Dear design office,

We map farmland, rivers and power lines for regional authorities. We need a fixed-wing unmanned survey aircraft on wheels, running on ordinary petrol, because our crews work far from mains power. We expect to take 40 a year. It is a middle-priced working tool.

It must carry up to 3 kg of payload for two hours, at 90 km/h or more. Our usual camera weighs 1.9 kg, looks straight down and is held by four M4 threads on a 66 mm square. Engine vibration must not blur its pictures. Flight controls run on 7.4 V, which our field chargers serve.

Take-off mass may not exceed 30 kg, nor span 3.5 m. The structure must stand 3.8 g, as for normal-category light aircraft. We fly from mown grass, so it must take a firm landing on its main wheels, sinking at 1.8 m/s, without damage. Light rain must not stop a flight.

We fly near villages. If an engine stops, the aircraft must still climb and come home. One failed control-surface drive or one flat battery must not bring it down either. As a last resort, our insurer asks for a parachute that the pilot can release even when the autopilot is dead. A bent undercarriage is acceptable after that.

Two people must be able to put it together beside a van with hand tools. No piece may be longer than 1.8 m.

The maker is a small workshop for light unmanned airframes. It has no laminating room, and 40 aircraft a year will not pay for hardened moulds.

Regards,
Head of flight operations

**Design reasoning**

**What the aircraft must carry**

I size for 26 kg at take-off, a weight of 255 N. At 3.8 g the wing lifts 969 N. With 1.1 m² of wing and a lift coefficient of 1.3, the stall comes at √(2 × 255 / (1.225 × 1.1 × 1.3)) = 17 m/s; the run that this takes on mown grass has still to be measured. A span of 3.0 m gives that area with chords from 446 mm at the body to 280 mm at the tip.

The other load cases are a landing at 1.8 m/s, 0.5 × 26 × 1.8² = 42 J, and the parachute's opening shock, estimated at 3.5 kN and still to be tested.

**Losing an engine without losing the line**

One large engine fails the brief at once. Two engines on the wing would have to clear the body: 86 mm of half width plus a 254 mm propeller radius puts each at least 340 mm out. Every 50 N of thrust then yaws the aircraft with 17 N m when the other engine stops. I put both on the centre line, one pulling and one pushing, so a dead engine causes no such yaw.

A single tail boom would pass through the rear propeller's disc. Two booms, 660 mm apart, carry the tail instead. The propeller tips pass about 57 mm from the boom couplings' collars and 174 mm from the ground.

Each 35 cc engine gives 3 N m at 7,000 rpm, or 2.2 kW. At 60% propeller efficiency that is 1.3 kW of thrust power. Cruise at 25 m/s with a lift-to-drag ratio of 8 takes 32 N × 25 = 0.8 kW. The remaining 0.5 kW lifts 255 N at about 2 m/s.

The 20 × 10 inch propellers advance 0.254 × 117 = 30 m/s, which leaves some slip at cruise. Two hours need 2 × 0.8 / 0.6 = 2.7 kWh. At 0.7 kg/kWh that is 1.9 kg of petrol, against 2.7 kg in the 3.6 litre tank.

**A body in sealed bays**

Plywood frames part batteries, payload, parachute, tank and avionics, so petrol that leaks at the tank runs out at that bay's own drains. The tank's middle lies 46 mm behind the wing's 30% line, so burning the fuel moves the balance only about 5 mm. Batteries sit in the nose to balance the tail. The mufflers' outlets point up, away from the camera window.

The camera's tray stands on four isolators of 8.5 N/mm. With the 1.9 kg camera it rings at about 21 Hz, well below the engines' 117 Hz. Rubber stops 2 mm under the tray guard the 5.1 mm between lens and window.

**A wing that comes apart outside the booms**

A one-piece wing breaks the 1.8 m limit. I split it at 358 mm from the centre, so the booms stay on a stiff centre wing. At the wing posts the lift outboard gives 460 N × 0.66 m = 304 N m. The centre spar, a 25.4 mm square tube with 1.5 mm walls, has 1,079 mm³ of section modulus, so it works at 282 MPa before relief by the wing's own weight. That asks for aluminium 7075. The 22 mm joiners carry 186 N m at 163 MPa, so 6061 will do. Plywood webs, stringers and both skins close the box.

Full elevator at 30 m/s loads the tail with about 90 N. Each carbon boom then works at about 80 MPa.

**Controls that fail singly**

Four ailerons, two elevators and two rudders each have their own servo. The rudder is the hardest to turn: 0.4 × 551 Pa × 0.0030 m³ = 0.66 N m at 30 m/s, against 0.8 N m lasting and 2.5 N m stalled. Arms and horns are both 20 mm, so the linkage is 1:1.

Two 7.4 V packs feed the servos through a diode each. Cruise draws 2 A, or 4 Ah in two hours, and either 6 Ah pack covers that alone. The autopilot has its own 7.4 V pack, with the servo supply behind it. Diodes let the fuller side feed it: its rail draws 1.1 A, or 2.2 of 9 Ah in two hours, so its own pack stays the fuller and does the work. A changeover unit lets the pilot fly and release the parachute without the autopilot.

**Landing on a spring, or under a canopy**

Coil-sprung legs need pivots and guides. One bent bow of 6 mm aluminium 7075 does the job in a single piece. At 1.8 m/s each wheel sees about 920 N and moves some 46 mm, and the bow reaches 418 MPa against a yield near 500.

The parachute stands on two springs of 87 N each, under a bolted-down hatch. A servo draws the bolt, the hatch swings aside and the springs throw the pack up at 3.9 m/s. Four tapes run to lugs on the centre wing, so the aircraft hangs level. It meets the ground at roughly 5 m/s with 325 J, far beyond the bow, which bends and is changed at four bolts.

**Forty a year without moulds or laminate**

- **Body, wing and tail skins** are vacuum-formed ABS, 0.8 to 1.6 mm thick. Simple forms serve, but shapes need draft and round corners, and thin skins need ribs or stringers behind them.
- **Hatches, cowls, fins, tail ends, tips and control surfaces** are nylon powder prints. They can be hollow and carry bosses, provided that the powder can get out.
- **Frames, ribs and webs** are laser-cut birch plywood, slotted so that they locate each other.
- **The wing's main spars** are sawn square tube, and straight stringers are sawn spruce.
- **Lugs, boom plates and bows** are laser-cut aluminium; the bows are then rolled.
- **Fork, tiller, couplings and steering housing** are milled or turned.

Engines, propellers, servos, radios, autopilot, tank, parachute, carbon tubes, tyres and bearings are bought.

**Leads, hoses and order of work**

Supply leads run along the body's left side and signals along the right. Each boom carries one elevator and one rudder lead, so a damaged boom harness leaves the other pair working. Keyed screw plugs part the leads at the wing and boom joints. Both fuel feeds leave the tank's front and pass the firewalls in rubber sleeves.

The nose leg goes on the hull first; the framework is built aside and lowered in. Servos and linkages follow, then the deck is bonded on. The main bow, engines and equipment come next. Hatches give access to the batteries, camera, avionics and throttle servos.

In the field, four M6 bolts hold the centre wing, one clamp screw holds each rear boom and one screw locks each outer panel. Four shackles join the parachute.

**Check against the brief**

The parachute's second route and the divided elevators, both asked for below under failed drives, are not in the model that follows. They and the trial of the run-up pegs hold up the model's release.

- **Volume, 40 a year:** met; no piece needs a hardened mould or laminating.
- **Price:** not costed; bought parts and workshop hours have still to be priced.
- **Payload, 3 kg:** to be tested. The camera's four threads fit the tray, and the 26 kg includes the full load, but it brings the balance to its forward limit, about 25% of the chord, so this needs a weighing.
- **Two hours at 90 km/h:** to be tested; the sums leave about 0.8 kg of petrol.
- **Sharp pictures:** to be tested; the isolators are well below engine speed.
- **7.4 V controls:** met. Servos, autopilot and ignitions all run on 7.4 V packs, which are blue and suit the field chargers. The camera needs at least 9 V, so its pack is 11.1 V and red, and comes with a charger that runs from the van's battery.
- **Mass, 30 kg:** met at an estimated 26 kg. The parachute is rated for 27 kg, so little growth is allowed.
- **Span, 3.5 m:** met, 3.0 m.
- **3.8 g:** met in spars and joiners: 282 MPa in the centre spar against 7075's yield near 500, and 163 in the joiners and 117 in the outer spars against some 275 for 6061. Bonded joints and skins need a proof load.
- **Landing at 1.8 m/s:** to be tested. The bow holds, but the wheel load bends the axle joint with 920 N × 16 mm = 15 N m, more than a bare M6 bolt carries. Only the clamped spacers and bearing rings can make it work, so the bolt's grade and preload must be worked out, and then proved in a drop test.
- **Light rain:** to be tested. Lids are sealed, but the throttle rods' slots stay open and rely on drains. If water reaches the electrics there, the slots need rubber gaiters.
- **Climb on one engine:** to be tested; about 2 m/s calculated, without the stopped propeller's drag.
- **One failed surface drive or battery:** met for a flat servo or autopilot battery. A flat ignition battery stops one engine, so it hangs on the climb above. A jammed aileron or rudder is cancelled by its twin, and at least two ailerons still steer. An elevator jammed at its full 25° is missed: cancelling it takes all 25° of the other, which leaves nothing to pitch with in that direction. The elevators must be divided into four, each with its own servo, before a jam is tried in flight. The changeover unit and the power board remain single units. If either fails the parachute is lost too, so release after such a failure is missed: the latch needs a receiver and a battery of its own beside the present route. Through them the pilot must also be able to stop both engines, but if that battery goes flat the engines must run on. Still to be worked out are how the two routes join at the latch servo without one blocking the other, and a second cut-off for each ignition that stays closed without current.
- **Parachute:** to be tested. Drawing the bolt takes an estimated 1.1 to 1.7 N m of the servo's 2.5. The pack comes out for storage, since the nylon hatch creeps under the springs.
- **Hand tools and 1.8 m:** met; the body is longest at 1.55 m.

There are no wheel brakes, so the aircraft must be held for its run-up. With two propellers turning that is no job for hands, so each aircraft comes with a bar and two ground pegs. The bar lies across the front of both main wheels, higher than their axles, so that they cannot climb it. It runs through eyes on the pegs, which stand clear of the tyres, and is drawn out sideways at idle by a cord from beyond the wing tip. Bar and pegs are not drawn yet, and the pegs' hold in soft ground has to be tried at full throttle.

design.py (build123d, millimetres) builds the pieces and their assembly, and ends with product, the parts list, where each made piece names the folder of its shop programs. Its other words: bodies: what moves as one, the first standing still; joins: how the copies of a body hold; joints: a tree, each at 0 in the pose drawn; stops: copies that meet at the end of a range; loops: pins that close a linkage; rolls: how it runs on the floor; springs: their two ends; cables: drawn only; order: each copy with the way it comes from, and how far; show: about six seconds of the product at work; along: threaded on before the wire is fixed; yearly: how many are made in a year; spec: the ratings, loads, sizes and flows of such a product; drives: what moves each axis; tools: tool points with their payload; balances: it walks, flies, swims or balances. Part 1 of 4:

FILE: design.py
"""Twin-boom push-pull survey UAV. x forward from the main axle, y to the left, z up from the ground."""

import functools
import math
from collections import defaultdict

from build123d import *


# ---------------------------------------------------------------- sizes

BOND = 0.15  # glue line
SEAM = BOND / 2
PLY_THIN, PLY, PLY_MID, PLY_THICK, PLY_GEAR = 3, 4, 6, 9, 12  # birch plywood

# Pod
POD_Z = 354  # the seam between hull and deck, at the widest line
POD_HALF, POD_DRAFT = 86, 6
DECK_RISE, DECK_R = 82, 34
HULL_DROP, HULL_R = 77, 36
POD_WALL = 1.6
POD_FRONT, POD_REAR = 800, -358  # outer faces of the firewalls
POD_TOP, POD_BOTTOM = POD_Z + DECK_RISE, POD_Z - HULL_DROP
THRUST_Z = 428
FRAME_X, REAR_FRAME_X = (270, 474, 610), -82  # they part the tank, parachute, payload and battery bays
FRAME_EASE = 2  # room for a glue fillet in the shells' corners
PLATE_Z = POD_BOTTOM + POD_WALL + BOND  # underside of the gear plates
FLOOR_Z, FLOOR_HALF = PLATE_Z + PLY_GEAR + 0.1, 60  # underside
FLOOR_TOP = FLOOR_Z + PLY
LONGERON_Z, LONGERON_Y = 396, 55  # underside and inner edge
LONGERON_TOP = LONGERON_Z + PLY_THICK
WEB_FEET, WEB_HEADS, WEB_TENON = (-55, 50, 140, 235), (0, 80, 160), 30  # the side webs' tenons
DUCT_Y, DUCT_Z, DUCT_SIZE = 67, 350, (14, 76)  # slots for leads and hoses in the frames
SEAM_STRIP, SEAM_STRIP_X = (3, 20), (POD_REAR + PLY_THICK + 0.1, 740)  # behind the seam of hull and deck
DRAIN_X, DRAIN_D = (-340, -94, 80, 225, 360, 486, 620), 5  # in the belly, under every bay
HATCH_HALF, HATCH_R, HATCH_LAP = 69, 10, 6.5  # the deck's openings, and how far the lids lap them
SEAL, HATCH_GAP = (5, 3), 2  # foam tape, and the gap that the lids squeeze it to
LID_TOP = POD_TOP + HATCH_GAP + POD_WALL
HATCH_SCREW_Y, HATCH_SCREW_IN, HATCH_SEAT = 62.5, 18, 4
HATCHES = {"Avionics hatch": (-336, -186), "Parachute hatch": (272, 468), "Payload hatch": (482, 598), "Battery hatch": (612, 778)}
SADDLE = [(263, 72), (250, 78), (60, 78), (-60, 74.5), (-186, HATCH_HALF + 0.5)]  # opening under the wing
TANK_X, TANK_SIZE, TANK_STRAPS = -78, (320, 106, 116), (84, 200)
TANK_STOP_X, TANK_STOP_TENON = TANK_X + TANK_SIZE[0] + 0.5, (12, 32)
CAMERA_X, CAMERA_FEET, CAMERA_BOLTS, WINDOW_D = 540, (100, 92), 66, 60
AVIONICS_X, AVIONICS_FEET = -182, (172, 92)
ISOLATOR_H, TRAY_T = 15, 2
BUMP_STOP, BUMP_STOPS = (16, 13.4, 13), (96, 36)  # under the camera's tray: foot, tip and height, and their pattern
BOARD_X, BOARD_SIZE, BOARD_HOLES, BOARD_T = -39, (104, 80), (96, 72), 1.6  # on the avionics tray, under the hatch
# Latching sockets on the board, no two of a size: x, y and pairs of poles
SERVO_SOCKETS = {"left wing": (12, -26.5, 8), "right wing": (14, 26.5, 9), "nose": (-17, 26.5, 6), "rear throttle": (-17, -26.5, 2)}
AVIONICS_SOCKETS = {"pack": (-32, -11, 1), "autopilot": (-32, 11, 4)}
PACK_SOCKETS, RIBBON_SOCKET = [(43, 13), (43, -13)], (-45, 0)
AERIAL_X, AERIAL_H, GPS_X, MASTER_AT = 540, 200, 690, (-238, -22)
FILLER_X, FILLER_Z, FILLER_D = 256, 378, 16  # in the left side of the tank bay
SWITCHES = {"Battery hatch": [(682, 34), (682, -34), (632, -16), (632, 16)], "Avionics hatch": [(-238, 24)]}
PACKS = [("Ignition battery", 15), ("Servo battery", 22), ("Avionics battery", 32), ("Servo battery", 22), ("Ignition battery", 15)]
PACK_SIZE, PACK_STRAP_X, PACK_STRAP_Z, STRAP_W = (54, 112), 639, 346, 20
PACK_HALF = sum(w for _, w in PACKS) / 2
PAYLOAD_PACK, PAYLOAD_PACK_AT = (66, 27, 106), (743, 40)

# Parachute launcher, all
BOX_SIZE, BOX_R, BOX_WALL, BOX_BASE, BOX_RIM = (172, 120), 5, 1.2, 2.5, 429  # inside
BOX_X = FRAME_X[0] + PLY / 2 + BOND + BOX_WALL + BOX_SIZE[0] / 2
EJECTOR_TOP, EJECTOR_T, EJECTOR_STROKE, EJECTOR_PLAY = 313, 2, 90, 0.5
EJECTOR_LUG_X, EJECTOR_LUG = (-55, 55), (3.4, 64.2)  # thickness and reach
BOX_RIBS, BOX_RIB_W, BOX_RIB_PITCH, BOX_BRIDGE = 7, 6, 16.5, 10
SPRING_X, SPRING_D, SPRING_WIRE, SPRING_COILS, SPRING_FREE, SPRING_L = (-38, 38), 35.5, 2.1, 7.5, 152, 30
LATCH_X, LATCH_Z, LATCH_SWING = 457.5, 413, 40
LATCH_LINK = 55  # a short pushrod, which puts the hook abreast of the springs' centre
BOLT_Y, BOLT_SIZE, BOLT_GUIDE, BOLT_BITE = -65.5, (35, 6, 2), 23, 6
HINGE_Z, HINGE_L, HATCH_OPEN = 405, 100, 110
EAR_L, EAR = 156, [(4, 1.75), (21, 1.75), (32, -9), (37, -27), (4, -27)]  # the hatch's ear: its section, up and out from the hinge
LID_RIBS, LID_RIB_T, LID_SKIN, LID_BEAM = 8, 2, 1.6, 16
BRIDLE_W, BRIDLE_T = 12, 1.5

# Power unit, from the firewall's face on the thrust line
ENGINE_BOLTS, ENGINE_X, STANDOFF_D, LARGE_WASHER = (66, 44), 55, 11, (5.3, 15, 1.2)
STANDOFF_L = ENGINE_X - LARGE_WASHER[2]
CYLINDER_X, HUB_X = 92, 160
PROP_D, PROP_PITCH, PROP_HUB, PROP_BOLTS, PROP_PILOT = 508, 254, 20, 29, 10
PROP_WASHER = (44, 4)
PROP_POSE = 12
MUFFLER_BOLTS, MUFFLER_Y, MUFFLER_W = ((82, 48), (112, 48)), -31, 30
CARB_X, THROTTLE_Z = 30, -24
MOUNT_HALF, MOUNT_RISE = 45, 36  # the firewall's head above the thrust line
IGNITION_X, IGNITION_SIZE, IGNITION_PAD = -46, (54, 40, 26), 4
IGNITION_SEAT, STRAP_WAY = 3, 1.5  # a bridge on the hatch, with the strap under it
FUEL_HOLE, HOSE_BUSH = (-45, -50), 9
BRACKET_DEPTH, BRACKET_SCREW_Z = 44, (-21, -37)  # from the servo's arm
COWL_WALL = 1.2
# x, half width, bottom and top from the thrust line, roundness
COWL_ROWS = [(0.3, 86, -151, 8, 0), (25, 85, -149, 9, 0.05), (55, 79, -137, 12, 0.25), (85, 69, -115, 17, 0.5), (115, 55, -84, 22, 0.75), (140, 41, -53, 27, 0.95), (157, 30, -30, 29, 1)]
COWL_RIM = [(-1, 4), (20, 2), (60, -12), (142, -12), (158, -2)]
COWL_BLOCK = (18, 20, 14)
COWL_SEATS = [seat for s in (-1, 1) for seat in (((0, s * 78, POD_Z - THRUST_Z), (0, s, 0)), ((0, s * 26, POD_BOTTOM + 8 - THRUST_Z), (0, 0, -1)))]

# Wing, from the straight 30% line on the chord plane
SPAN, WING_X, WING_Z, DIHEDRAL = 3000, 128, 433, 1.9
ROOT_CHORD, BREAK_CHORD, TIP_CHORD = 446, 415, 280
ROOT_HALF, BREAK_Y, TIP_W = 90, 358, 14
PANEL = SPAN / 2 - BREAK_Y
SKIN = 1.0
# Flat-bottomed section in parts of the chord; each side runs on straight to the trailing edge
FOIL = {1: [(0, 0), (0.008, 0.0155), (0.025, 0.033), (0.06, 0.056), (0.12, 0.078), (0.2, 0.095), (0.3, 0.104), (0.4, 0.104), (0.5, 0.098), (0.6, 0.0855), (0.7, 0.066)],
        -1: [(0, 0), (0.008, 0.0145), (0.025, 0.024), (0.06, 0.031), (0.12, 0.0345), (0.2, 0.0336)]}
SPAR, SPAR_WALL, SPAR_Z, SPAR_L = 25.4, 1.5, 11, 1040
JOINER, JOINER_WALL, JOINER_LEG, JOINER_R, JOINER_LEAD, LOCK_Y = 22, 2.5, 190, 100, 1.5, 70
LEAD_X, LEAD_Z = -29, 12  # way of the leads behind the spar
POST, POST_Y, POST_X, POST_L = (28, 14), 66, (77, -173), 40
POST_SCREW_X, POST_SCREW_Z = (-9.5, 9.5), 7
LUG_T, LUG_HALF, LUG_EYE_Z, LUG_R = 3, 24, 46, 8  # the parachute's anchors, between the posts and the centre ribs
LUG_Y = POST_Y - POST[1] / 2 - LUG_T / 2
LUG_FOOT = [(42, -2), (47, 4), (58, 4), (58, 25), (14, 25)]  # toward the spar, between the stringers
PITOT_WAY, PITOT_WAY_D, LUG_WAY_D = (37, 14), 8, 14  # for the pitot's lead: the rib's smaller hole holds it off the lug's edge
CONNECTOR_D, SOCKET_L, PLUG_L = 12, 10, 30  # M12 six-pole plugs at the wing's and booms' joints
DOWEL_AT = (-150, 12)
WEB_X, WEB_BRIDGE, WEB_HOLE_Z = SPAR / 2 + BOND, 5, 30.5  # the shear webs, on the spars' front faces
# Stringers under the upper (1) and lower (-1) skins: from the spar in the centre wing, in parts of the chord outboard
CENTRE_STRINGER, CENTRE_STRINGERS, STRINGER_DROP = (PLY_THIN, 10), {1: (42, -22, -60, -98, -135, -196), -1: (-65, -125)}, {1: 2.8, -1: 0.7}
OUTER_STRINGER, STRINGER_L = (4, 8), {"Long stringer": 852, "Short stringer": 374}
OUTER_STRINGERS = {"Long stringer": [(1, 0.17), (1, 0.37), (1, 0.48), (1, 0.59), (-1, 0.42)], "Short stringer": [(-1, 0.55), (-1, 0.68)]}
NOSE_STRIP_T, NOSE_STRIP_DEPTH, SPAR_TENON = 1, 11, 8
CENTRE_RIBS = {"Centre rib": (50, PLY_MID), "Mid rib": (180, PLY), "Boom rib": (303, PLY_MID), "End rib": (351, PLY_MID)}
OUTER_RIBS = {"Root rib": (1, PLY_MID), "Rib A": (186, PLY), "Rib B": (372, PLY), "Rib C": (660, PLY), "Rib D": (850, PLY), "Rib E": (1030, PLY)}
WING_EXIT_X, PITOT_AT, PITOT_L, WING_GPS_X = -228, (40, 270), 364, -8

# Booms and tail
BOOM_Y, BOOM_Z, BOOM_D = 330, 449, 25
FRONT_BOOM_BORE, REAR_BOOM_BORE = 22, 23
BOOM_FRONT, COUPLING_X, BOOM_REAR = 68, -562, -1310
BAND_X, BAND_D, BAND_L = -1050, 30, 34
SOCKET_D, SOCKET_WALL, SOCKET_X, STOP_PIN = 30, 2.3, (84, -200), 4
BOOM_PLATE_X = {"Boom plate": -52, "Rear boom plate": -196}  # from the spar
COUPLING_L, COUPLING_D, COLLAR_D, COLLAR_W, COLLAR_X = 110, 29, 40, 12, 25
SHOULDER, SLIT, PINCH_Y, PINCH_SEAT, PINCH_SPOT = 2, (2, 9), 15.6, 6.5, 8  # the slits' width and inner ends, and the pinch screws
TAIL_LE, TAIL_TE, TAIL_NOSE = -1172, -1460, 98
TAIL_SKIN, TAIL_CENTRE, TAIL_SPIGOT = 0.8, 270, 14
TAIL_SPAR_X, TAIL_SPAR_D, TAIL_SPAR_HALF = -1250, 16, 317
TAIL_SLEEVE_D = 28.4
NOSE_SHAPE = [(0, 0), (0.02, 0.24), (0.07, 0.44), (0.17, 0.64), (0.35, 0.85), (0.6, 0.98), (0.8, 1.02), (1, 1)]
FLANK = 1.9  # slope of the flat sides of tailplane and fins
FIN_Y, RUDDER_X = 480, -1372
# Height from the tailplane, leading edge ahead of the hinge, length of the curved nose, half thickness at the hinge, rudder chord
FIN_ROWS = [(-88, 122, 70, 6.5, 101), (-45, 164, 78, 9, 100), (0, 204, 82, 10, 98), (55, 176, 56, 10, 96), (160, 123, 56, 8.2, 91), (288, 60, 42, 6, 85)]
FIN_TOP = [(90, 234), (45, 259), (0, 275), (-45, 282), (-90, 284)]
FIN_BOTTOM = [(140, -69), (80, -80), (0, -84), (-60, -74), (-104, -52)]
FIN_SCREW_X, FIN_SEAT, FIN_LEAD_X = (147, 24), 16, 120  # from the hinge
FIN_RIBS = [(-17, 160), (52, 150), (120, 110), (190, 75)]  # height and reach; open at the nose
RUDDER_HORN_Z, RUDDER_TABS = 35, (-62, 252)
SHELL = 0.9  # wall of the printed pieces

# Control surfaces and linkages, all
FLAP_R, FLAP_L, FLAP_GAP, TAB_IN = 10, 370, 2, 15
TAB_W, TAB_T, TAB_L, HINGE_PIN = 7, 3, 24, (2, 30)
LIP, REAR_SPAR_AT = 6, 12  # where the skins end and the rear spar begins, ahead of the hinge
ARM, ARM_T, LINK = 20, 2, 70
SERVO_X, SERVO_HALF, SERVO_Z, SERVO_LUG = (-10, 30), 10, (-42, -4), (-14.5, -12)
SERVO_HOLES = [(x, y) for x in (-14, 34) for y in (-5, 5)]  # standard servo: 48 x 10
TRAY_PLATE, TRAY_OPENING = 1.5, (-19, 39, -44, 5)
TRAY_SCREWS = [(x, z) for x in (-23, 43) for z in (-47, 8)]
CLEVIS_L, ROD_L = 20, 45

# Landing gear
WHEEL_D, TYRE_W, HUB_D, HUB_W, TRACK = 100, 28, 54, 26, 530
AXLE_Z = WHEEL_D / 2
WHEEL_BEARING, STEER_BEARING = (6, 19, 6, 10.2), (12, 21, 5, 14.9)  # 626 and 6801: bore, outside, width, inner ring
BEARING_GAP, HUB_WEB, WHEEL_SPACER = 6, 5.8, 7  # the hub floats between bearings that the axle bolt clamps
HUB_SEAT, HOUSING_BORE = WHEEL_BEARING[1] - 0.08, STEER_BEARING[1] - 0.01  # press fits in nylon and aluminium
WHEEL_OFFSET = BEARING_GAP / 2 + WHEEL_BEARING[2] + WHEEL_SPACER
BOW_T, MAIN_R, MAIN_WIDE, MAIN_NARROW = 6, 147, 62, 28
MAIN_ROOT = 100  # its width between the bolts, against the belly
GEAR_BOLTS, GEAR_PLATE = (32, 60), (70, 44)  # the plate's front edge and its half width on the belly
GEAR_PLATE_X, GEAR_BEVEL = (REAR_FRAME_X + PLY / 2 + 0.1, GEAR_PLATE[0]), 4  # its ends, and the rise of its bevels
STEER_X, RAKE = 767, 12  # at the belly; the axis meets the ground 15 ahead of the tyre, so the wheel trails
STEER_BOLTS, STEER_BOLTS_X = 36, 764
BELLY_X, BELLY_SIZE, BELLY_T, BELLY_SCREW = 742, (104, 80), 3, (722, 26)
NOSE_R, NOSE_SWEEP, NOSE_FOOT, NOSE_TAIL, NOSE_W = 88, 141, 16, 33, 28
FOOT_BOLTS, FORK_BOLTS = 20, (14, 26)
FORK_T, FORK_CHEEK, FORK_CROWN = 12, 6, 25
# Heights along the steering axis, from the belly, all
FOOT_Z, STEER_BEARING_Z, TILLER_Z, CROSS_SCREW_Z = -15, (14, 59), 76, -4.5  # the last from the tiller's arm
HOUSING_D, HOUSING_Z, HOUSING_FLANGE, HOUSING_LIP = 27, (5.5, 66), (48, 20), 18
SHAFT_FLANGE, SHAFT_SHOULDER = (30, 6), 15

X, Y, Z = Vector(1, 0, 0), Vector(0, 1, 0), Vector(0, 0, 1)
CUT = Mode.SUBTRACT
ON_BASE = (Align.CENTER, Align.CENTER, Align.MIN)


def sin(a):
    return math.sin(math.radians(a))


def cos(a):
    return math.cos(math.radians(a))


def tan(a):
    return math.tan(math.radians(a))


def grid(a, b):
    """The four corners of an a x b pattern."""
    return [(i * a / 2, j * b / 2) for i in (-1, 1) for j in (-1, 1)]


def frame(origin, x=X, z=Z):
    return Location(Plane(origin, x_dir=x, z_dir=z))


def facing(origin, z):
    return Location(Plane(origin, z_dir=z))


def spot(place, *point):
    return (place * Pos(*point)).position


def heading(place, way):
    return spot(place, *way) - place.position


# ---------------------------------------------------------------- features and outlines

def block(x0, x1, y0, y1, z0, z1, mode=Mode.ADD):
    """A box between limits, as a feature of the open part."""
    with Locations(((x0 + x1) / 2, (y0 + y1) / 2, (z0 + z1) / 2)):
        Box(abs(x1 - x0), abs(y1 - y0), abs(z1 - z0), mode=mode)


def boss(at, along, d, length, mode=Mode.ADD):
    """A cylinder from a point along a direction, as a feature of the open part."""
    with Locations(facing(at, along)):
        Cylinder(d / 2, length, align=ON_BASE, mode=mode)


def bore(at, along, d, length):
    boss(at, along, d, length, CUT)


def window(x0, x1, y0, y1, r=0, mode=CUT):
    """A rectangle between limits, as a feature of the open sketch."""
    with Locations(((x0 + x1) / 2, (y0 + y1) / 2)):
        if r:
            RectangleRounded(abs(x1 - x0), abs(y1 - y0), r, mode=mode)
        else:
            Rectangle(abs(x1 - x0), abs(y1 - y0), mode=mode)


def holes(points, d):
    with Locations(*points):
        Circle(d / 2, mode=CUT)


def lines(*points):
    return [Edge.make_line(a, b) for a, b in zip(points, points[1:])]


def polygon(points, plane=Plane.XY):
    return plane * Face(Wire.make_polygon(points))


def rounded(points, r):
    face = polygon(points)
    return face.fillet_2d(r, face.vertices())


def turned(profile, plane=Plane.XZ):
    """Revolves (radius, z) points about z, as a feature of the open part."""
    revolve(polygon(profile, plane), Axis.Z)


def across(y):
    """The plane of a rib at y: its x is forward, its y is up."""
    return Plane.XZ.offset(-y)


def prism(face, y0, y1):
    return Solid.extrude(across(y0) * face, Y * (y1 - y0))


# ---------------------------------------------------------------- outer shapes

def pod_points(side, inset=0.0, past=0.0, ease=0.0):
    """Half of the deck's (side 1) or hull's (-1) section: seam, start, middle and end of the corner, which is rounder by ease."""
    rise, r = (DECK_RISE, DECK_R + ease) if side > 0 else (HULL_DROP, HULL_R + ease)
    cy, cz = POD_HALF - (rise - r) * tan(POD_DRAFT) - r / cos(POD_DRAFT), rise - r
    corner = [(cy + (r - inset) * cos(a), side * (cz + (r - inset) * sin(a))) for a in (POD_DRAFT, 48, 90)]
    return [(POD_HALF - inset / cos(POD_DRAFT) + past * tan(POD_DRAFT), -side * past), *corner]


def pod_edges(side, inset=0.0, past=0.0, ease=0.0):
    left = pod_points(side, inset, past, ease)
    right = [(-y, z) for y, z in left]
    return [*lines(*left[:2]), Edge.make_three_point_arc(*left[1:]), *lines(left[3], right[3]), Edge.make_three_point_arc(*right[:0:-1]), *lines(right[1], right[0])]


def pod_section(inset, ease=0.0):
    return Face(Wire(pod_edges(1, inset, 0, ease) + pod_edges(-1, inset, 0, ease)))


def pod_half(side, inset, x0, x1, past=0.0):
    """Deck or hull as a solid, z from the seam; it runs past the seam by past."""
    y, z = pod_points(side, inset, past)[0]
    section = Face(Wire(pod_edges(side, inset, past) + lines((y, z), (-y, z))))
    return Solid.extrude(Plane.YZ.offset(x0) * section, X * (x1 - x0))


@functools.cache
def cowl_body(inset, past=0.0):
    """The pod's section, swept up and rounded to the propeller hub."""
    rim, middle = pod_section(0).outer_wire(), (DECK_RISE - HULL_DROP) / 2
    fine = [rim.position_at(k / 1440) - Vector(0, middle) for k in range(1440)]
    fine = [Vector(p.X / POD_HALF, p.Y * 2 / (DECK_RISE + HULL_DROP)) for p in fine]
    ways = [Vector(cos(a), sin(a)) for a in range(90, 450, 10)]
    reach = [max(fine, key=lambda p: p.normalized().dot(w)).length for w in ways]
    sections = []
    for k, (x, half, z0, z1, blend) in enumerate(COWL_ROWS):
        a, b = COWL_ROWS[max(k - 1, 0)], COWL_ROWS[min(k + 1, len(COWL_ROWS) - 1)]
        half, z0, z1 = (v + way * inset * math.hypot(1, (b[i] - a[i]) / (b[0] - a[0])) for v, i, way in ((half, 1, -1), (z0, 2, 1), (z1, 3, -1)))
        x += past * ((k == len(COWL_ROWS) - 1) - (k == 0))
        spots = [w * (r + (1 - r) * blend) for w, r in zip(ways, reach)]
        points = [(x, half * p.X, (z0 + z1) / 2 + (z1 - z0) / 2 * p.Y) for p in spots]
        sections.append(Wire([Edge.make_spline(points, periodic=True, parameters=list(range(len(points) + 1)))]))
    return Solid.make_loft(sections)


def contour(points, slope, aft, grow, side):
    """One side of an aerofoil: a curved nose through points, then a flat that falls by slope to x = aft; grown by grow."""
    points = [Vector(p) for p in points]
    length = points[0].X - points[-1].X
    steps = [math.sqrt((points[0].X - p.X) / length) for p in points]
    rise = (points[1].Y - points[0].Y) / steps[1]
    ways = [Vector(-0.05 * rise, rise), Vector(-2 * length, -2 * length * slope)]
    base = Edge.make_spline(points, ways, parameters=steps, scale=False)
    run = [base.tangent_at(p) for p in points]
    moved = [points[0] + X * grow, *(p + Vector(t.Y, -t.X) * grow for p, t in zip(points[1:], run[1:]))]
    ways[0] *= (moved[1].Y - moved[0].Y) / steps[1] / rise
    moved.append(Vector(aft, moved[-1].Y - (moved[-1].X - aft) * slope))
    moved, ways = ([Vector(p.X, side * p.Y) for p in row] for row in (moved, ways))
    return [Edge.make_spline(moved[:-1], ways, parameters=steps, scale=False), *lines(*moved[-2:])], moved[0], moved[-1]


def foil_slope(side):
    u, v = FOIL[side][-1]
    return v / (1 - u)


def wing_contour(chord, side, grow, past=0.0):
    """grow is measured from the inside of the skin."""
    te, inside = -0.7 * chord, chord - SKIN
    return contour([(te + (1 - u) * inside, SEAM + v * inside) for u, v in FOIL[side]], foil_slope(side), te - past, grow, side)


def tail_contour(side, grow, past=0.0):
    """grow is measured from the outside of the skin; x is from the elevator hinge."""
    le = TAIL_LE - ELEVATOR_X
    half = FLAP_R / cos(FLANK) + (le - TAIL_NOSE) * tan(FLANK) - SEAM
    return contour([(le - u * TAIL_NOSE, SEAM + v * half) for u, v in NOSE_SHAPE], tan(FLANK), LIP - past, grow, side)


def closed(one, other):
    """The wire round two contours."""
    return Wire([*one[0], *lines(one[2], other[2]), *other[0], *lines(other[1], one[1])])


def wing_section(chord, grow):
    """Inside the skins the section ends where it is 3 thick."""
    past = min((2 * grow - 3) / (foil_slope(1) + foil_slope(-1)), 0) if grow < 0 else 0
    return closed(wing_contour(chord, 1, grow, past), wing_contour(chord, -1, grow, past))


def tail_section(grow, past=0.0):
    return closed(tail_contour(1, grow, past), tail_contour(-1, grow, past))


def centre_chord(y):
    return ROOT_CHORD + (BREAK_CHORD - ROOT_CHORD) * max(abs(y) - ROOT_HALF, 0) / (BREAK_Y - ROOT_HALF)


def outer_chord(y):
    return BREAK_CHORD + (TIP_CHORD - BREAK_CHORD) * y / PANEL


def height_at(edges, x):
    """Where one side of an aerofoil crosses x."""
    return next(p.Y for edge in edges for p in edge.intersect(Plane.YZ.offset(x)) or [])


@functools.cache
def wing_depth(chord, x, side):
    """Height of the inside of a skin over the chord plane."""
    return height_at(wing_contour(chord, side, 0)[0], x)


def skin_normal(chord, x, side):
    return Vector(wing_depth(chord, x - 1, side) - wing_depth(chord, x + 1, side), 0, 2).normalized() * side


def on_skin(x, y, side, out=0.0):
    """On the centre wing's skin, out from its inside: x forward, z outward."""
    normal = skin_normal(centre_chord(y), x, side)
    return frame(Vector(x, y, wing_depth(centre_chord(y), x, side)) + normal * out, Y.cross(normal) * side, normal)


CENTRE_STATIONS = [(y, centre_chord(y)) for y in (1 - BREAK_Y, -ROOT_HALF, ROOT_HALF, BREAK_Y - 1)]
OUTER_STATIONS = [(y, outer_chord(y)) for y in (1, PANEL - TIP_W - BOND)]

# The ailerons' hinge lies parallel to the trailing edge, FLAP_R inside both skins.
SWEEP = math.degrees(math.atan(0.7 * (BREAK_CHORD - TIP_CHORD) / PANEL))
UPPER, LOWER = (math.degrees(math.atan(foil_slope(side) / cos(SWEEP))) for side in (1, -1))
WEDGE = (UPPER + LOWER) / 2
HINGE_AHEAD = ((FLAP_R - SKIN) * (1 / cos(UPPER) + 1 / cos(LOWER)) - 2 * SEAM) / (tan(UPPER) + tan(LOWER))
HINGE_UP = (FLAP_R - SKIN) / cos(LOWER) - SEAM - HINGE_AHEAD * tan(LOWER)
FLAP_CHORD = math.hypot(HINGE_AHEAD, HINGE_UP)
ELEVATOR_X = TAIL_TE + round(FLAP_CHORD)
ALONG_HINGE, ACROSS_HINGE = Vector(sin(SWEEP), cos(SWEEP), 0), Vector(cos(SWEEP), -sin(SWEEP), 0)
HINGE_END = Vector(-0.7 * outer_chord(PANEL - TIP_W), PANEL - TIP_W, HINGE_UP) + ACROSS_HINGE * HINGE_AHEAD
AILERON_BAY = 2 * FLAP_L + 3 * FLAP_GAP


def aileron_frame(back):
    """On the hinge of the left panel, back from its outer end: x forward, y down, z along the hinge."""
    return frame(HINGE_END - ALONG_HINGE * back, ACROSS_HINGE * cos(WEDGE - LOWER) + Z * sin(WEDGE - LOWER), ALONG_HINGE)


AILERONS = [aileron_frame(FLAP_GAP + FLAP_L / 2 + k * (FLAP_L + FLAP_GAP)) for k in (1, 0)]
ELEVATOR = frame((0, FLAP_GAP / 2 + FLAP_L / 2, 0), X, Y)
RUDDER = Pos(0, 0, RUDDER_HORN_Z)


def servo_frame(surface, lean):
    """The servo's output, LINK ahead of the horn along the flat of the skin."""
    return surface * Rot(0, 0, lean) * Pos(LINK, 0, 0)


def fin_section(z, le, nose, half, grow=0.0, aft=None):
    """The fin ahead of the rudder, with its cove, or cut square at aft."""
    thick = half / cos(FLANK) + (le - nose) * tan(FLANK) + grow
    points = [(le + 3 * grow - u * (nose + 3 * grow), v * thick) for u, v in NOSE_SHAPE]
    lip = aft or LIP * half / FLAP_R
    left, right = (contour(points, tan(FLANK), lip, 0, side) for side in (1, -1))
    if aft:
        return Pos(0, 0, z) * Wire([*left[0], *lines(left[2], right[2]), *right[0]])
    cove = Vector(lip, math.sqrt((half * 1.09) ** 2 - lip ** 2))
    back = [*lines(left[2], cove), Edge.make_three_point_arc(cove, (half * 1.09, 0), (lip, -cove.Y)), *lines((lip, -cove.Y), right[2])]
    return Pos(0, 0, z) * Wire([*left[0], *back, *right[0]])


@functools.cache
def fin_body(grow=0.0, aft=None):
    return Solid.make_loft([fin_section(*row[:4], grow, aft) for row in FIN_ROWS], ruled=True)


@functools.cache
def fin_outline(inset=0.0):
    """The curved top and bottom of fin and rudder, seen from the side."""
    top, bottom = [(x, z - inset) for x, z in FIN_TOP], [(x, z + inset) for x, z in FIN_BOTTOM]
    edges = [Edge.make_spline(top), *lines(top[-1], (-130, top[-1][1]), (-130, bottom[-1][1]), bottom[-1]), Edge.make_spline(bottom), *lines(bottom[0], (260, -30), (260, 130), top[0])]
    return prism(Face(Wire(edges)), -30, 30)


def flap_section(r, chord, edge):
    """A round nose on the hinge and a wedge to a trailing edge that is 2 x edge thick."""
    lean = math.degrees(math.asin(r / math.hypot(chord, edge)) - math.atan(edge / chord))
    upper, lower = (-r * sin(lean), r * cos(lean)), (-r * sin(lean), -r * cos(lean))
    return Wire([Edge.make_three_point_arc(upper, (r, 0), lower), *lines(lower, (-chord, -edge), (-chord, edge), upper)])


def flap_room(r, chord, edge):
    """The hollow inside such a section."""
    return flap_section(r - SHELL, chord * (r - SHELL - 0.8) / (r - edge), 0.8)


FLAP_EDGE = FLAP_R / cos(WEDGE) - FLAP_CHORD * tan(WEDGE)


# ---------------------------------------------------------------- pod

POWER_UNITS = {"front": Pos(POD_FRONT, 0, THRUST_Z), "rear": Pos(POD_REAR, 0, THRUST_Z) * Rot(0, 0, 180)}
STEER_AXIS = Pos(STEER_X, 0, POD_BOTTOM) * Rot(0, -RAKE, 0)
STEERING = STEER_AXIS * Pos(-LINK, 0, TILLER_Z) * Rot(0, 0, 180)
STEERING_SERVO = STEERING * Rot(0, 0, 90)
NOSE_PLATE_TOP, SHAFT_HOLE = PLATE_Z + PLY_THICK, 22
STEER_SCREWS = [(STEER_BOLTS_X + STEER_BOLTS / 2 * cos(a), STEER_BOLTS / 2 * sin(a)) for a in range(45, 360, 90)]
BELLY_SCREWS = [(BELLY_SCREW[0], side * BELLY_SCREW[1]) for side in (-1, 1)]
VENT_AT, LEAD_HOLE, GROMMET_D = (251, -41), (-30, -34), 12
HATCH_UNITS = {"Battery hatch": "front", "Avionics hatch": "rear"}  # each carries an ignition module and opens over a throttle servo
KEY_HOLE, KEY_HOLE_D = spot(STEER_AXIS, 0, 0, TILLER_Z + CROSS_SCREW_Z), 6  # for a key to the tiller's screw


def pod_side(x, z):
    """On the pod's left side: x up along the wall, z outward."""
    lean = math.copysign(POD_DRAFT, z - POD_Z)
    return frame((x, POD_HALF - (z - POD_Z) * tan(lean), z), (0, -sin(lean), cos(lean)), (0, cos(lean), sin(lean)))


FILLER, KEY_PLUG = pod_side(FILLER_X, FILLER_Z), pod_side(KEY_HOLE.X, KEY_HOLE.Z)
SIDE_HOLES = {1: (FILLER, FILLER_D + 0.2), -1: (KEY_PLUG, KEY_HOLE_D)}


def circle(at, d):
    return Pos(*at) * Face(Wire.make_circle(d / 2))


def oblong(x0, x1, y0, y1, r):
    return rounded([(x0, y0), (x1, y0), (x1, y1), (x0, y1)], r)


def hatch_screws(name):
    x0, x1 = HATCHES[name]
    return [(x, side * HATCH_SCREW_Y) for x in (x0 + HATCH_SCREW_IN, x1 - HATCH_SCREW_IN) for side in (-1, 1)]


def hatch_plan(name, grow):
    """The deck's opening, grown; the avionics bay's runs on under the wing."""
    x0, x1 = HATCHES[name]
    half, r = HATCH_HALF + grow, HATCH_R + grow
    if name == "Avionics hatch":
        return (oblong(x0 - grow, x1 + 40, -half, half, r) - polygon([(x1, -POD_HALF), (x1 + 50, -POD_HALF), (x1 + 50, POD_HALF), (x1, POD_HALF)])).face()
    return oblong(x0 - grow, x1 + grow, -half, half, r)


def hull_cuts():
    """Camera window, steering shaft, gear bolts, the tank's vent and the bays' drains"""
    return [circle((CAMERA_X, 0), WINDOW_D), circle((STEER_X, 0), SHAFT_HOLE), circle(VENT_AT, 7), *(circle((x, 0), DRAIN_D) for x in DRAIN_X),
            *(circle(p, 7) for p in grid(*GEAR_BOLTS)), *(circle(p, 5) for p in STEER_SCREWS + BELLY_SCREWS)]


def deck_cuts():
    """Wing saddle, hatches and notches for the firewalls' heads"""
    left = [*SADDLE, (HATCHES["Avionics hatch"][0], HATCH_HALF)]
    notch = oblong(-PLY_THICK - 0.4, 10, -MOUNT_HALF - 4, MOUNT_HALF + 4, 3.5)
    return [rounded(left + [(x, -y) for x, y in left[::-1]], HATCH_R), *(hatch_plan(name, 0) for name in list(HATCHES)[1:]),
            *(Pos(0, 0, -THRUST_Z) * unit * notch for unit in POWER_UNITS.values())]


def pod_shell(side, cuts):
    with BuildPart() as part:
        add(pod_half(side, 0, POD_REAR, POD_FRONT, -SEAM))
        add(pod_half(side, POD_WALL, POD_REAR - 1, POD_FRONT + 1, 1), mode=CUT)
        extrude(cuts, amount=100, both=True, mode=CUT)
        place, d = SIDE_HOLES[side]
        bore(spot(place, 0, 0, 1) - Z * POD_Z, -heading(place, Z), d, 4)
    return part.part


def make_hull():
    return pod_shell(-1, hull_cuts())


def make_deck():
    return pod_shell(1, deck_cuts())


def seam_strip_section():
    """Its two faces lie on the drafted sides of hull and deck; z from the seam."""
    (thick, high), ridge = SEAM_STRIP, POD_HALF - (POD_WALL + BOND) / cos(POD_DRAFT)
    eave = ridge - high / 2 * tan(POD_DRAFT)
    return [(ridge - thick, -high / 2), (eave, -high / 2), (ridge, 0), (eave, high / 2), (ridge - thick, high / 2)]


def make_seam_strip():
    """Hull and deck each lap it by half its height"""
    with BuildPart() as part:
        extrude(polygon(seam_strip_section(), Plane.YZ.offset(SEAM_STRIP_X[0])), amount=SEAM_STRIP_X[1] - SEAM_STRIP_X[0], dir=X)
    return part.part


def longeron_notches(top=0.0):
    for side in (-1, 1):
        window(side * (LONGERON_Y - 0.1), side * POD_HALF, LONGERON_Z - POD_Z - 0.1, LONGERON_TOP - POD_Z + 0.1 + top)


def floor_slot(y0, y1, height=PLY):
    window(y0 - 0.1, y1 + 0.1, FLOOR_Z - POD_Z - 0.1, FLOOR_Z + height - POD_Z + 0.1)


TENON = (32, 52)  # the floor's tenons in the firewalls


def make_firewall():
    """Its head stands above the deck and carries the upper stand-offs."""
    thrust = THRUST_Z - POD_Z
    with BuildPart() as part:
        with BuildSketch():
            add(pod_section(POD_WALL + BOND, FRAME_EASE))
            window(-MOUNT_HALF, MOUNT_HALF, 0, thrust + MOUNT_RISE, 12, Mode.ADD)
            longeron_notches()
            for side in (-1, 1):
                floor_slot(*sorted(side * y for y in TENON), 6.5)  # higher than the tenon, for the laser, and filled with resin
            holes([(y, thrust + z) for y, z in grid(*ENGINE_BOLTS)], 6.5)
            window(ARM - 12, ARM + 4.5, thrust + THROTTLE_Z - 7, thrust + THROTTLE_Z + 7, 3)  # throttle rod
            holes([(FUEL_HOLE[0], thrust + FUEL_HOLE[1])], HOSE_BUSH)
            holes([(0, thrust + THROTTLE_Z + z) for z in BRACKET_SCREW_Z], 3.2)
        extrude(amount=PLY_THICK)
    return part.part


def bulkhead(under_wing):
    """It closes a bay. Once leads and hoses are laid, the ducts are stopped with petrol-proof sealant, which is left out"""
    back, bottom = seam_strip_section()[0]
    with BuildPart() as part:
        with BuildSketch():
            add(pod_section(POD_WALL + BOND, FRAME_EASE))
            longeron_notches()
            floor_slot(-FLOOR_HALF, FLOOR_HALF)
            for side in (-1, 1):
                with Locations((side * DUCT_Y, DUCT_Z - POD_Z)):
                    RectangleRounded(*DUCT_SIZE, 6, mode=CUT)
                window(side * (back - 0.1), side * POD_HALF, bottom - 0.1, 0.1 - bottom)
                if not under_wing:
                    window(side * PACK_HALF, side * (PACK_HALF + 3), PACK_STRAP_Z - POD_Z - 11, PACK_STRAP_Z - POD_Z + 11, 1)
            if under_wing:
                window(-POD_HALF, POD_HALF, WING_Z - POD_Z + wing_depth(ROOT_CHORD, REAR_FRAME_X + PLY / 2 - WING_X, -1) - SKIN - 0.5, 100)
        extrude(amount=PLY)
    return part.part


def make_frame():
    return bulkhead(False)


def make_rear_frame():
    return bulkhead(True)


def isolator_places(x, feet):
    return [(x + dx, dy) for dx, dy in grid(*feet)]


def web_notches(xs, y0, y1):
    for x in xs:
        window(x - WEB_TENON / 2 - 0.1, x + WEB_TENON / 2 + 0.1, y0, y1)


def make_side_web():
    """Carries the wing posts' load down to the gear plate, beside the tank; y is up from the ground"""
    x0, x1 = REAR_FRAME_X + PLY / 2 + 0.1, FRAME_X[0] - PLY / 2 - 0.1
    with BuildPart() as part:
        with BuildSketch():
            window(x0, x1, FLOOR_TOP, LONGERON_Z, mode=Mode.ADD)
            for xs, z0, z1 in ((WEB_FEET, FLOOR_Z, FLOOR_TOP), (WEB_HEADS, LONGERON_Z, LONGERON_TOP)):
                for x in xs:
                    window(x - WEB_TENON / 2, x + WEB_TENON / 2, z0, z1, mode=Mode.ADD)
            for x in POST_X:  # room for the T-nuts
                window(WING_X + x - 10, WING_X + x + 10, LONGERON_Z - 2.5, LONGERON_Z + 5, 2)
            window(TANK_STOP_X - 0.1, TANK_STOP_X + PLY + 0.1, FLOOR_TOP + TANK_STOP_TENON[0] - 0.1, FLOOR_TOP + TANK_STOP_TENON[1] + 0.1)
            window(x1 - 30, x1 + 10, DUCT_Z, DUCT_Z + 33, 6)  # hoses
            holes([(x, (FLOOR_TOP + LONGERON_Z) / 2) for x in WEB_HEADS], 54)
        extrude(amount=PLY)
    return part.part


def make_tank_stop():
    with BuildPart() as part:
        with BuildSketch():
            window(PLY + 0.1 - FLOOR_HALF, FLOOR_HALF - PLY - 0.1, 0, 45, mode=Mode.ADD)
            window(-FLOOR_HALF, FLOOR_HALF, *TANK_STOP_TENON, mode=Mode.ADD)
        extrude(amount=PLY)
    return part.part


def make_floor():
    with BuildPart() as part:
        with BuildSketch():
            window(POD_REAR + PLY_THICK, POD_FRONT - PLY_THICK, -FLOOR_HALF, FLOOR_HALF, mode=Mode.ADD)
            for side in (-1, 1):
                window(POD_REAR, POD_FRONT, side * TENON[0], side * TENON[1], mode=Mode.ADD)
                for x in TANK_STRAPS:
                    window(x - 11, x + 11, side * TANK_SIZE[1] / 2, side * 70, 1)
                window(PACK_STRAP_X - 11, PACK_STRAP_X + 11, side * PACK_HALF, side * 70, 1)
                web_notches(WEB_FEET, side * (FLOOR_HALF - PLY - 0.1), side * 70)
            window(STEER_X - 32, POD_FRONT + 10, -27, 27, 4)
            window(STEERING.position.X - 8, STEERING.position.X + 25, -40, 33, 2)
            RectangleRounded(GEAR_BOLTS[0] + 24, GEAR_BOLTS[1] + 22, 10, mode=CUT)
            for x0, x1 in ((-250, -110), (TANK_STRAPS[0] - 14, TANK_STRAPS[1] + 20), (PACK_STRAP_X - 17, PACK_STRAP_X + 17)):  # fingers reach the straps here
                window(x0, x1, -36, 36, 12)
            holes([(BOX_X + x, 0) for x in SPRING_X], SPRING_D + 6)
            (x, y), half = PAYLOAD_PACK_AT, PAYLOAD_PACK[1] / 2
            window(x - 11, x + 11, y + half, 70, 1)
            window(x - 11, x + 11, 0, y - half, 1)
            holes([(CAMERA_X, 0)], 80)
            holes([VENT_AT], 8)
            holes(isolator_places(CAMERA_X, CAMERA_FEET) + isolator_places(AVIONICS_X, AVIONICS_FEET), 4.5)
        extrude(amount=PLY)
    return part.part


T_NUTS = {3: (4.2, 10), 4: (5.5, 14), 6: (7.5, 17)}  # barrel and flange
SCREWED_HATCHES = [name for name in HATCHES if name != "Parachute hatch"]


def make_longeron():
    with BuildPart() as part:
        with BuildSketch():
            window(POD_REAR, POD_FRONT, LONGERON_Y, POD_HALF - (LONGERON_TOP - POD_Z) * tan(POD_DRAFT) - POD_WALL - 0.05, mode=Mode.ADD)
            holes([(WING_X + x, POST_Y) for x in POST_X], T_NUTS[6][0])
            web_notches(WEB_HEADS, 0, FLOOR_HALF + 0.1)
            window(FRAME_X[0] + PLY / 2, FRAME_X[1] - PLY / 2, 0, BOX_SIZE[1] / 2 + BOX_WALL + BOND)  # parachute box
            window(LATCH_X - BRACKET_HALF - 0.5, LATCH_X + BRACKET_HALF + 0.5, 0, CRADLE_END + 0.5 - LATCH.position.Y, 2)
            holes([p for name in SCREWED_HATCHES for p in hatch_screws(name) if p[1] > 0], T_NUTS[3][0])
        extrude(amount=PLY_THICK)
    return part.part


def gear_plate_section():
    """As wide as the floor; the bevels clear the hull's corners."""
    half = [(GEAR_PLATE[1], 0), (FLOOR_HALF, GEAR_BEVEL), (FLOOR_HALF, PLY_GEAR)]
    return half + [(-y, z) for y, z in half[::-1]]


def make_gear_plate():
    """Both side webs stand on it"""
    with BuildPart() as part:
        extrude(polygon(gear_plate_section(), Plane.YZ.offset(GEAR_PLATE_X[0])), amount=GEAR_PLATE_X[1] - GEAR_PLATE_X[0], dir=X)
        with BuildSketch(), Locations(*grid(*GEAR_BOLTS)):
            Circle(T_NUTS[6][0] / 2)
        extrude(amount=PLY_GEAR, mode=CUT)
    return part.part


def make_nose_plate():
    with BuildPart() as part:
        with BuildSketch():
            window(STEERING.position.X - 8, POD_FRONT - PLY_THICK - 0.1, -GEAR_PLATE[1], GEAR_PLATE[1], 4, Mode.ADD)
            holes([(STEER_X, 0)], SHAFT_HOLE)
            holes(STEER_SCREWS, 4.5)
            holes(BELLY_SCREWS, T_NUTS[4][0])
        extrude(amount=PLY_THICK)
    return part.part


def deck_layer(x0, x1, inner, outer):
    """What lies from inner to outer above the deck, as a feature of the open part; z from the seam."""
    add(pod_half(1, -outer, x0 - 20, x1 + 20))
    add(pod_half(1, -inner, x0 - 21, x1 + 21, 1), mode=CUT)


def make_seal(name):
    """Foam tape on the deck round an opening, at its free thickness. The bridle's four tapes fill a gap in the parachute's"""
    x0, x1 = HATCHES[name]
    with BuildPart() as part:
        deck_layer(x0, x1, 0, SEAL[1])
        extrude(hatch_plan(name, 0.5 + SEAL[0]), amount=100, both=True, mode=Mode.INTERSECT)
        extrude(hatch_plan(name, 0.5), amount=100, both=True, mode=CUT)
        if name == "Parachute hatch":
            block(x0 - 10, x0, -2 * (BRIDLE_W + 1), 2 * (BRIDLE_W + 1), 0, 100, CUT)
    return part.part


WING = Pos(WING_X, 0, WING_Z)
WING_SEAL = WING * on_skin(HATCHES["Avionics hatch"][1] + 9 - WING_X, 0, 1, SKIN)  # on the wing's trailing edge, under the hatch's visor
HINGE = pod_side(BOX_X, HINGE_Z) * Pos(0, 0, 3.02)
LATCH = Pos(LATCH_X, BOLT_Y + ARM * cos(LATCH_SWING / 2), LATCH_Z)
BOLT_EYE = LATCH_X - ARM * sin(LATCH_SWING / 2) - LATCH_LINK
BOLT_TIP = BOLT_EYE - BOLT_SIZE[0]


def make_wing_seal():
    with BuildPart() as part:
        Box(SEAL[0], 2 * (HATCH_HALF + HATCH_LAP) - 2, SEAL[1], align=ON_BASE)
    return part.part


def hatch(name):
    """A lid that laps the deck on foam tape; z from the seam. The screwed ones stand on four legs, which set the tape's squeeze."""
    x0, x1 = HATCHES[name]
    foot, top, pod = LONGERON_TOP - POD_Z, LID_TOP - POD_Z, Pos(0, 0, -POD_Z)
    with BuildPart() as part:
        deck_layer(x0, x1, HATCH_GAP, HATCH_GAP + POD_WALL)
        if name in SCREWED_HATCHES:
            for x, y in hatch_screws(name):
                boss((x, y, foot), Z, 10, 40)
        else:
            parachute_lid()
        add(pod_half(1, -HATCH_GAP - POD_WALL, x0 - 20, x1 + 20), mode=Mode.INTERSECT)
        extrude(hatch_plan(name, HATCH_LAP), amount=100, both=True, mode=Mode.INTERSECT)
        if name in SCREWED_HATCHES:
            for x, y in hatch_screws(name):
                bore((x, y, foot), Z, 3.4, 40)
                bore((x, y, foot + HATCH_SEAT), Z, 7, 40)
        for x, y in SWITCHES.get(name, []):
            block(x - 9.47, x + 9.47, y - 6.32, y + 6.32, 70, 90, CUT)  # rocker switch 19 x 12.7
            for side in (-1, 1):  # guards
                block(x - 10, x + 10, y + side * 8.2, y + side * 9.8, top - 0.5, top + 5.5)
        if name in HATCH_UNITS:
            (length, width, _), unit = IGNITION_SIZE, Pos(0, 0, top - THRUST_Z) * POWER_UNITS[HATCH_UNITS[name]]
            with Locations(unit):
                block(IGNITION_X - length / 2, IGNITION_X + length / 2, -width / 2, width / 2, 0, IGNITION_SEAT)
                block(IGNITION_X - 11, IGNITION_X + 11, -width, width, 0, STRAP_WAY, CUT)
                bore((*LEAD_HOLE, 0), -Z, GROMMET_D, 3)
        if name == "Avionics hatch":
            bore((*MASTER_AT, 70), Z, 16.2, 20)
            with BuildPart():  # the end wall and the visor, which sheds the wing's rain
                block(x1 - POD_WALL, x1, -HATCH_HALF - HATCH_LAP, HATCH_HALF + HATCH_LAP, 60, top)
                add(pod_half(1, -HATCH_GAP - POD_WALL / 2, x0, x1 + 20), mode=CUT)
                rear, front = (spot(pod * WING_SEAL, x, 0, HATCH_GAP) for x in (-10, 4))
                add(prism(polygon([(rear.X, rear.Z), (front.X, front.Z), (front.X, front.Z + POD_WALL), (rear.X, top)]), -HATCH_HALF - HATCH_LAP, HATCH_HALF + HATCH_LAP))
        if name == "Payload hatch":
            bore((AERIAL_X, 0, 70), Z, 6.6, 20)
        if name == "Battery hatch":
            bore((GPS_X, 0, 70), Z, 8, 20)
        if name == "Parachute hatch":
            with BuildPart():  # the ear for the hinge, which laps the ribs' ends
                with Locations(pod * HINGE):
                    add(prism(polygon(EAR), -EAR_L / 2, EAR_L / 2))
                add(pod_half(1, -HATCH_GAP, x0, x1), mode=CUT)
    return part.part

def parachute_lid():
    """A smooth inner skin on ribs, which holds the pack down, and an edge beam with the hook under the bolt"""
    rim, (length, width), right = BOX_RIM - POD_Z, BOX_SIZE, 1.2 - HATCH_HALF
    x0, x1, toe = BOX_X - length / 2 + 10, BOX_X + length / 2 + BOX_WALL, LATCH_Z - POD_Z - BOLT_SIZE[2] / 2 - 0.05
    block(x0, x1, right, width / 2 + 2, rim, rim + LID_SKIN)
    block(x0, x1, right, right + LID_BEAM, rim, 100)
    block(x0, x1, -right - BOX_WALL, -right, rim, 100)  # ties the ribs' ends; the powder runs out beside it
    for k in range(LID_RIBS):
        x = x0 + k * (x1 - x0 - LID_RIB_T) / (LID_RIBS - 1)
        block(x, x + LID_RIB_T, right, -right, rim, 100)
    stem = [(BOLT_TIP - 13, rim), (BOLT_TIP - 13, toe - 6), (BOLT_TIP + BOLT_BITE, toe - 6), (BOLT_TIP + BOLT_BITE, toe - 1), (BOLT_TIP + BOLT_BITE - 1.5, toe), (BOLT_TIP - 1, toe), (BOLT_TIP - 1, rim)]
    add(prism(polygon(stem), right, -width / 2 - BOX_WALL - 1))


def make_avionics_hatch():
    return hatch("Avionics hatch")


def make_parachute_hatch():
    return hatch("Parachute hatch")


def make_payload_hatch():
    return hatch("Payload hatch")


def make_battery_hatch():
    return hatch("Battery hatch")


def box_plan(grow):
    """The parachute box's inside, grown."""
    length, width = BOX_SIZE
    return oblong(BOX_X - length / 2 - grow, BOX_X + length / 2 + grow, -width / 2 - grow, width / 2 + grow, BOX_R + grow)


BOX_FLOOR, SPRING_Z = FLOOR_TOP + BOND + BOX_BASE, EJECTOR_TOP - EJECTOR_T - SPRING_L
LATCH_SERVO = LATCH * Rot(0, 0, 90)


def make_parachute_box():
    """A smooth shaft for the pack, with the springs' cups, the bolt's guide and the latch servo's cradle; z from the ground"""
    side, (_, wide, thick) = BOX_SIZE[1] / 2, BOLT_SIZE
    with BuildPart() as part:
        extrude(Pos(0, 0, BOX_FLOOR - BOX_BASE) * box_plan(BOX_WALL), amount=BOX_RIM - BOX_FLOOR + BOX_BASE, dir=Z)
        with Locations(LATCH_SERVO):
            block(SERVO_X[0] - 2.5, CRADLE_END + SERVO_X[0] + SERVO_X[1], -BRACKET_HALF, BRACKET_HALF, -BRACKET_DEPTH, SERVO_LUG[0])
            block(-CRADLE_END, SERVO_X[0], -BRACKET_HALF, BRACKET_HALF, SERVO_LUG[0] - 10, SERVO_LUG[0])
            servo_pocket()
        slot, reach = EJECTOR_LUG[0] / 2 + 0.4, EJECTOR_LUG[1]
        with Locations((BOX_X, 0, 0)), GridLocations(BOX_RIB_PITCH, 0, BOX_RIBS, 1):
            block(-BOX_RIB_W / 2, BOX_RIB_W / 2, -reach, reach, BOX_FLOOR - BOX_BASE, LONGERON_Z - 1)
        for x in EJECTOR_LUG_X:  # bridges tie the walls together over the lugs' slots
            block(BOX_X + x - slot - 2, BOX_X + x + slot + 2, -reach - 2, reach + 2, BOX_RIM - BOX_BRIDGE, BOX_RIM)
        guide = BOLT_TIP + BOLT_BITE + 1
        block(guide, guide + BOLT_GUIDE, -side - BOX_WALL - BOND, BOLT_Y - wide, LONGERON_TOP + BOND, LATCH_Z + 5)
        block(guide, guide + BOLT_GUIDE, -side, BOLT_Y, LONGERON_TOP + BOND, LATCH_Z + 5)
        block(guide, guide + BOLT_GUIDE, BOLT_Y - wide / 2 - 0.25, BOLT_Y + wide / 2 + 0.25, LATCH_Z - thick / 2 - 0.45, LATCH_Z + thick / 2 + 0.05, CUT)  # the bolt bears on the roof
        for x in SPRING_X:
            boss((BOX_X + x, 0, SPRING_Z - 1.6), Z, SPRING_D + 5, BOX_FLOOR - SPRING_Z + 1.6)
            bore((BOX_X + x, 0, SPRING_Z), Z, SPRING_D + 2, 30)
            bore((BOX_X + x, 0, SPRING_Z), -Z, 20, 2)  # drain
        extrude(Pos(0, 0, BOX_FLOOR) * box_plan(0), amount=200, dir=Z, mode=CUT)
        for x in EJECTOR_LUG_X:
            block(BOX_X + x - slot, BOX_X + x + slot, -reach - 0.4, reach + 0.4, BOX_FLOOR, BOX_RIM, CUT)
        block(BOLT_TIP - 15, BOLT_TIP + BOLT_BITE + 1, -POD_HALF, 0, LATCH_Z + 6, BOX_RIM, CUT)  # the hook swings through here
    return part.part


def make_ejector():
    """The plate that throws the pack; its four lugs run in the box's slots and stop under the longerons"""
    under, (thick, reach) = EJECTOR_TOP - EJECTOR_T, EJECTOR_LUG
    with BuildPart() as part:
        extrude(Pos(0, 0, BOX_FLOOR) * box_plan(-EJECTOR_PLAY), amount=EJECTOR_TOP - BOX_FLOOR, dir=Z)
        extrude(Pos(0, 0, BOX_FLOOR) * box_plan(-EJECTOR_PLAY - BOX_WALL), amount=under - BOX_FLOOR, dir=Z, mode=CUT)
        for x in EJECTOR_LUG_X:
            for side in (-1, 1):
                block(BOX_X + x - thick / 2, BOX_X + x + thick / 2, side * (SPRING_D / 2 + 4), side * reach, BOX_FLOOR, LONGERON_Z - EJECTOR_STROKE)
                block(BOX_X + x - thick / 2, BOX_X + x + thick / 2, side * (SPRING_D / 2 + 4), side * (BOX_SIZE[1] / 2 - 1), BOX_FLOOR, under)
        for x in SPRING_X:  # the springs' spigots
            boss((BOX_X + x, 0, under), -Z, SPRING_D - 2 * SPRING_WIRE - 1, 8)
            bore((BOX_X + x, 0, under), -Z, SPRING_D - 2 * SPRING_WIRE - 4, 8)
    return part.part


def make_ejector_spring():
    """87 N as fitted and 23 N at the end of the stroke: the pair throws the pack out at 3.9 m/s"""
    return make_ring(SPRING_D - 2 * SPRING_WIRE, SPRING_D, SPRING_L)


def make_latch_bolt():
    """Origin in its eye"""
    length, wide, thick = BOLT_SIZE
    with BuildPart() as part:
        with BuildSketch():
            window(-length, 0, -wide / 2, wide / 2, 1, Mode.ADD)
            window(-5, 0, -wide / 2, wide / 2, mode=Mode.ADD)
            Circle(wide / 2)
            holes([(0, 0)], 2.1)
        extrude(amount=thick)
    return part.part


def make_cowl():
    """A chin that is open on top, so that cylinder and muffler stand in the airstream."""
    with BuildPart() as part:
        add(cowl_body(0))
        add(cowl_body(COWL_WALL, 0.2), mode=CUT)
        with BuildPart() as pads:
            for at, out in COWL_SEATS:
                with Locations(frame(at, X, out)):
                    block(1, COWL_BLOCK[0] + 2, -8, 8, 0.05, 12)
            add(cowl_body(COWL_WALL / 2), mode=Mode.INTERSECT)
        add(prism(polygon([*COWL_RIM, (160, 50), (-1, 50)]), -100, 100), mode=CUT)
        for at, out in COWL_SEATS:
            start = Vector(at) + X * (COWL_BLOCK[0] / 2)
            bore(start, out, 3.4, 20)
            bore(start + Vector(out) * 4, out, 6.6, 20)
        bore((8, 0, COWL_ROWS[0][2] - 5), Z, 8, 15)  # drains spilt fuel
    return part.part


def make_cowl_block():
    length, width, depth = COWL_BLOCK
    with BuildPart() as part:
        block(0, length, -width / 2, width / 2, -depth, 0)
        bore((length / 2, 0, 0), -Z, 2.1, depth)
    return part.part


def make_stand_off():
    with BuildPart() as part:
        Cylinder(STANDOFF_D / 2, STANDOFF_L, align=ON_BASE)
        chamfer(part.edges().filter_by(GeomType.CIRCLE), 0.4)
        bore((0, 0, 0), Z, 5, 16)
        bore((0, 0, 0), Z, 4.2, 19)
        bore((0, 0, STANDOFF_L), -Z, 5, 16)
        bore((0, 0, STANDOFF_L), -Z, 4.2, 19)
    return part.part


PROP_SCREWS = [(PROP_BOLTS / 2 * cos(a), PROP_BOLTS / 2 * sin(a)) for a in range(45, 360, 90)]


def make_propeller_washer():
    """Hub face: 10 pilot, four M5 on a 29 circle."""
    d, t = PROP_WASHER
    with BuildPart() as part:
        turned([((PROP_PILOT + 0.2) / 2, 0), (d / 2, 0), (d / 2, t - 1.5), (d / 2 - 1.5, t), ((PROP_PILOT + 0.2) / 2, t)])
        for x, y in PROP_SCREWS:
            bore((x, y, 0), Z, 5.5, t)
    return part.part


CRADLE_END, BRACKET_HALF = 18, SERVO_HALF + 2.5
BRACKET_X = (CARB_X + PLY_THICK + 0.1 - LINK, CRADLE_END + SERVO_X[0] + SERVO_X[1])


def servo_pocket():
    """The servo goes straight down into it, while its lead and grommet pass down a slot that is open to the rim."""
    bottom = SERVO_Z[0] - 0.4
    block(SERVO_X[0] - 0.5, SERVO_X[1] + 0.5, -SERVO_HALF - 0.5, SERVO_HALF + 0.5, bottom, 0, CUT)
    block(SERVO_X[1], BRACKET_X[1], -2.25, 2.25, bottom, 0, CUT)
    block(SERVO_X[1], SERVO_X[1] + 2, -3.2, 3.2, bottom, 0, CUT)
    block(SERVO_X[1], BRACKET_X[1], -8, 8, bottom, -27, CUT)
    for x, y in SERVO_HOLES:
        bore((x, y, SERVO_LUG[0]), -Z, 2.3, 9)


@functools.cache
def make_servo_bracket():
    """A cradle for one standard servo, screwed by its end; origin on the servo's arm"""
    with BuildPart() as part:
        block(*BRACKET_X, -BRACKET_HALF, BRACKET_HALF, -BRACKET_DEPTH, SERVO_LUG[0])
        servo_pocket()
        for side in (-1, 1):
            block(BRACKET_X[0] + 2, -CRADLE_END, side * 4, side * (BRACKET_HALF - 2), SERVO_Z[0], 0, CUT)
        for z in BRACKET_SCREW_Z:
            bore((BRACKET_X[0], 0, z), X, 2.3, 12)
    return part.part


def make_steering_bracket():
    """The same cradle on a wedge, which sets the servo parallel to the raked axis"""
    with BuildPart() as part:
        add(make_servo_bracket())
        block(*BRACKET_X, -BRACKET_HALF, BRACKET_HALF, -BRACKET_DEPTH - 12, -BRACKET_DEPTH)
        split(bisect_by=Plane(STEERING_SERVO.inverse() * Pos(0, 0, NOSE_PLATE_TOP + 0.1)))
    return part.part
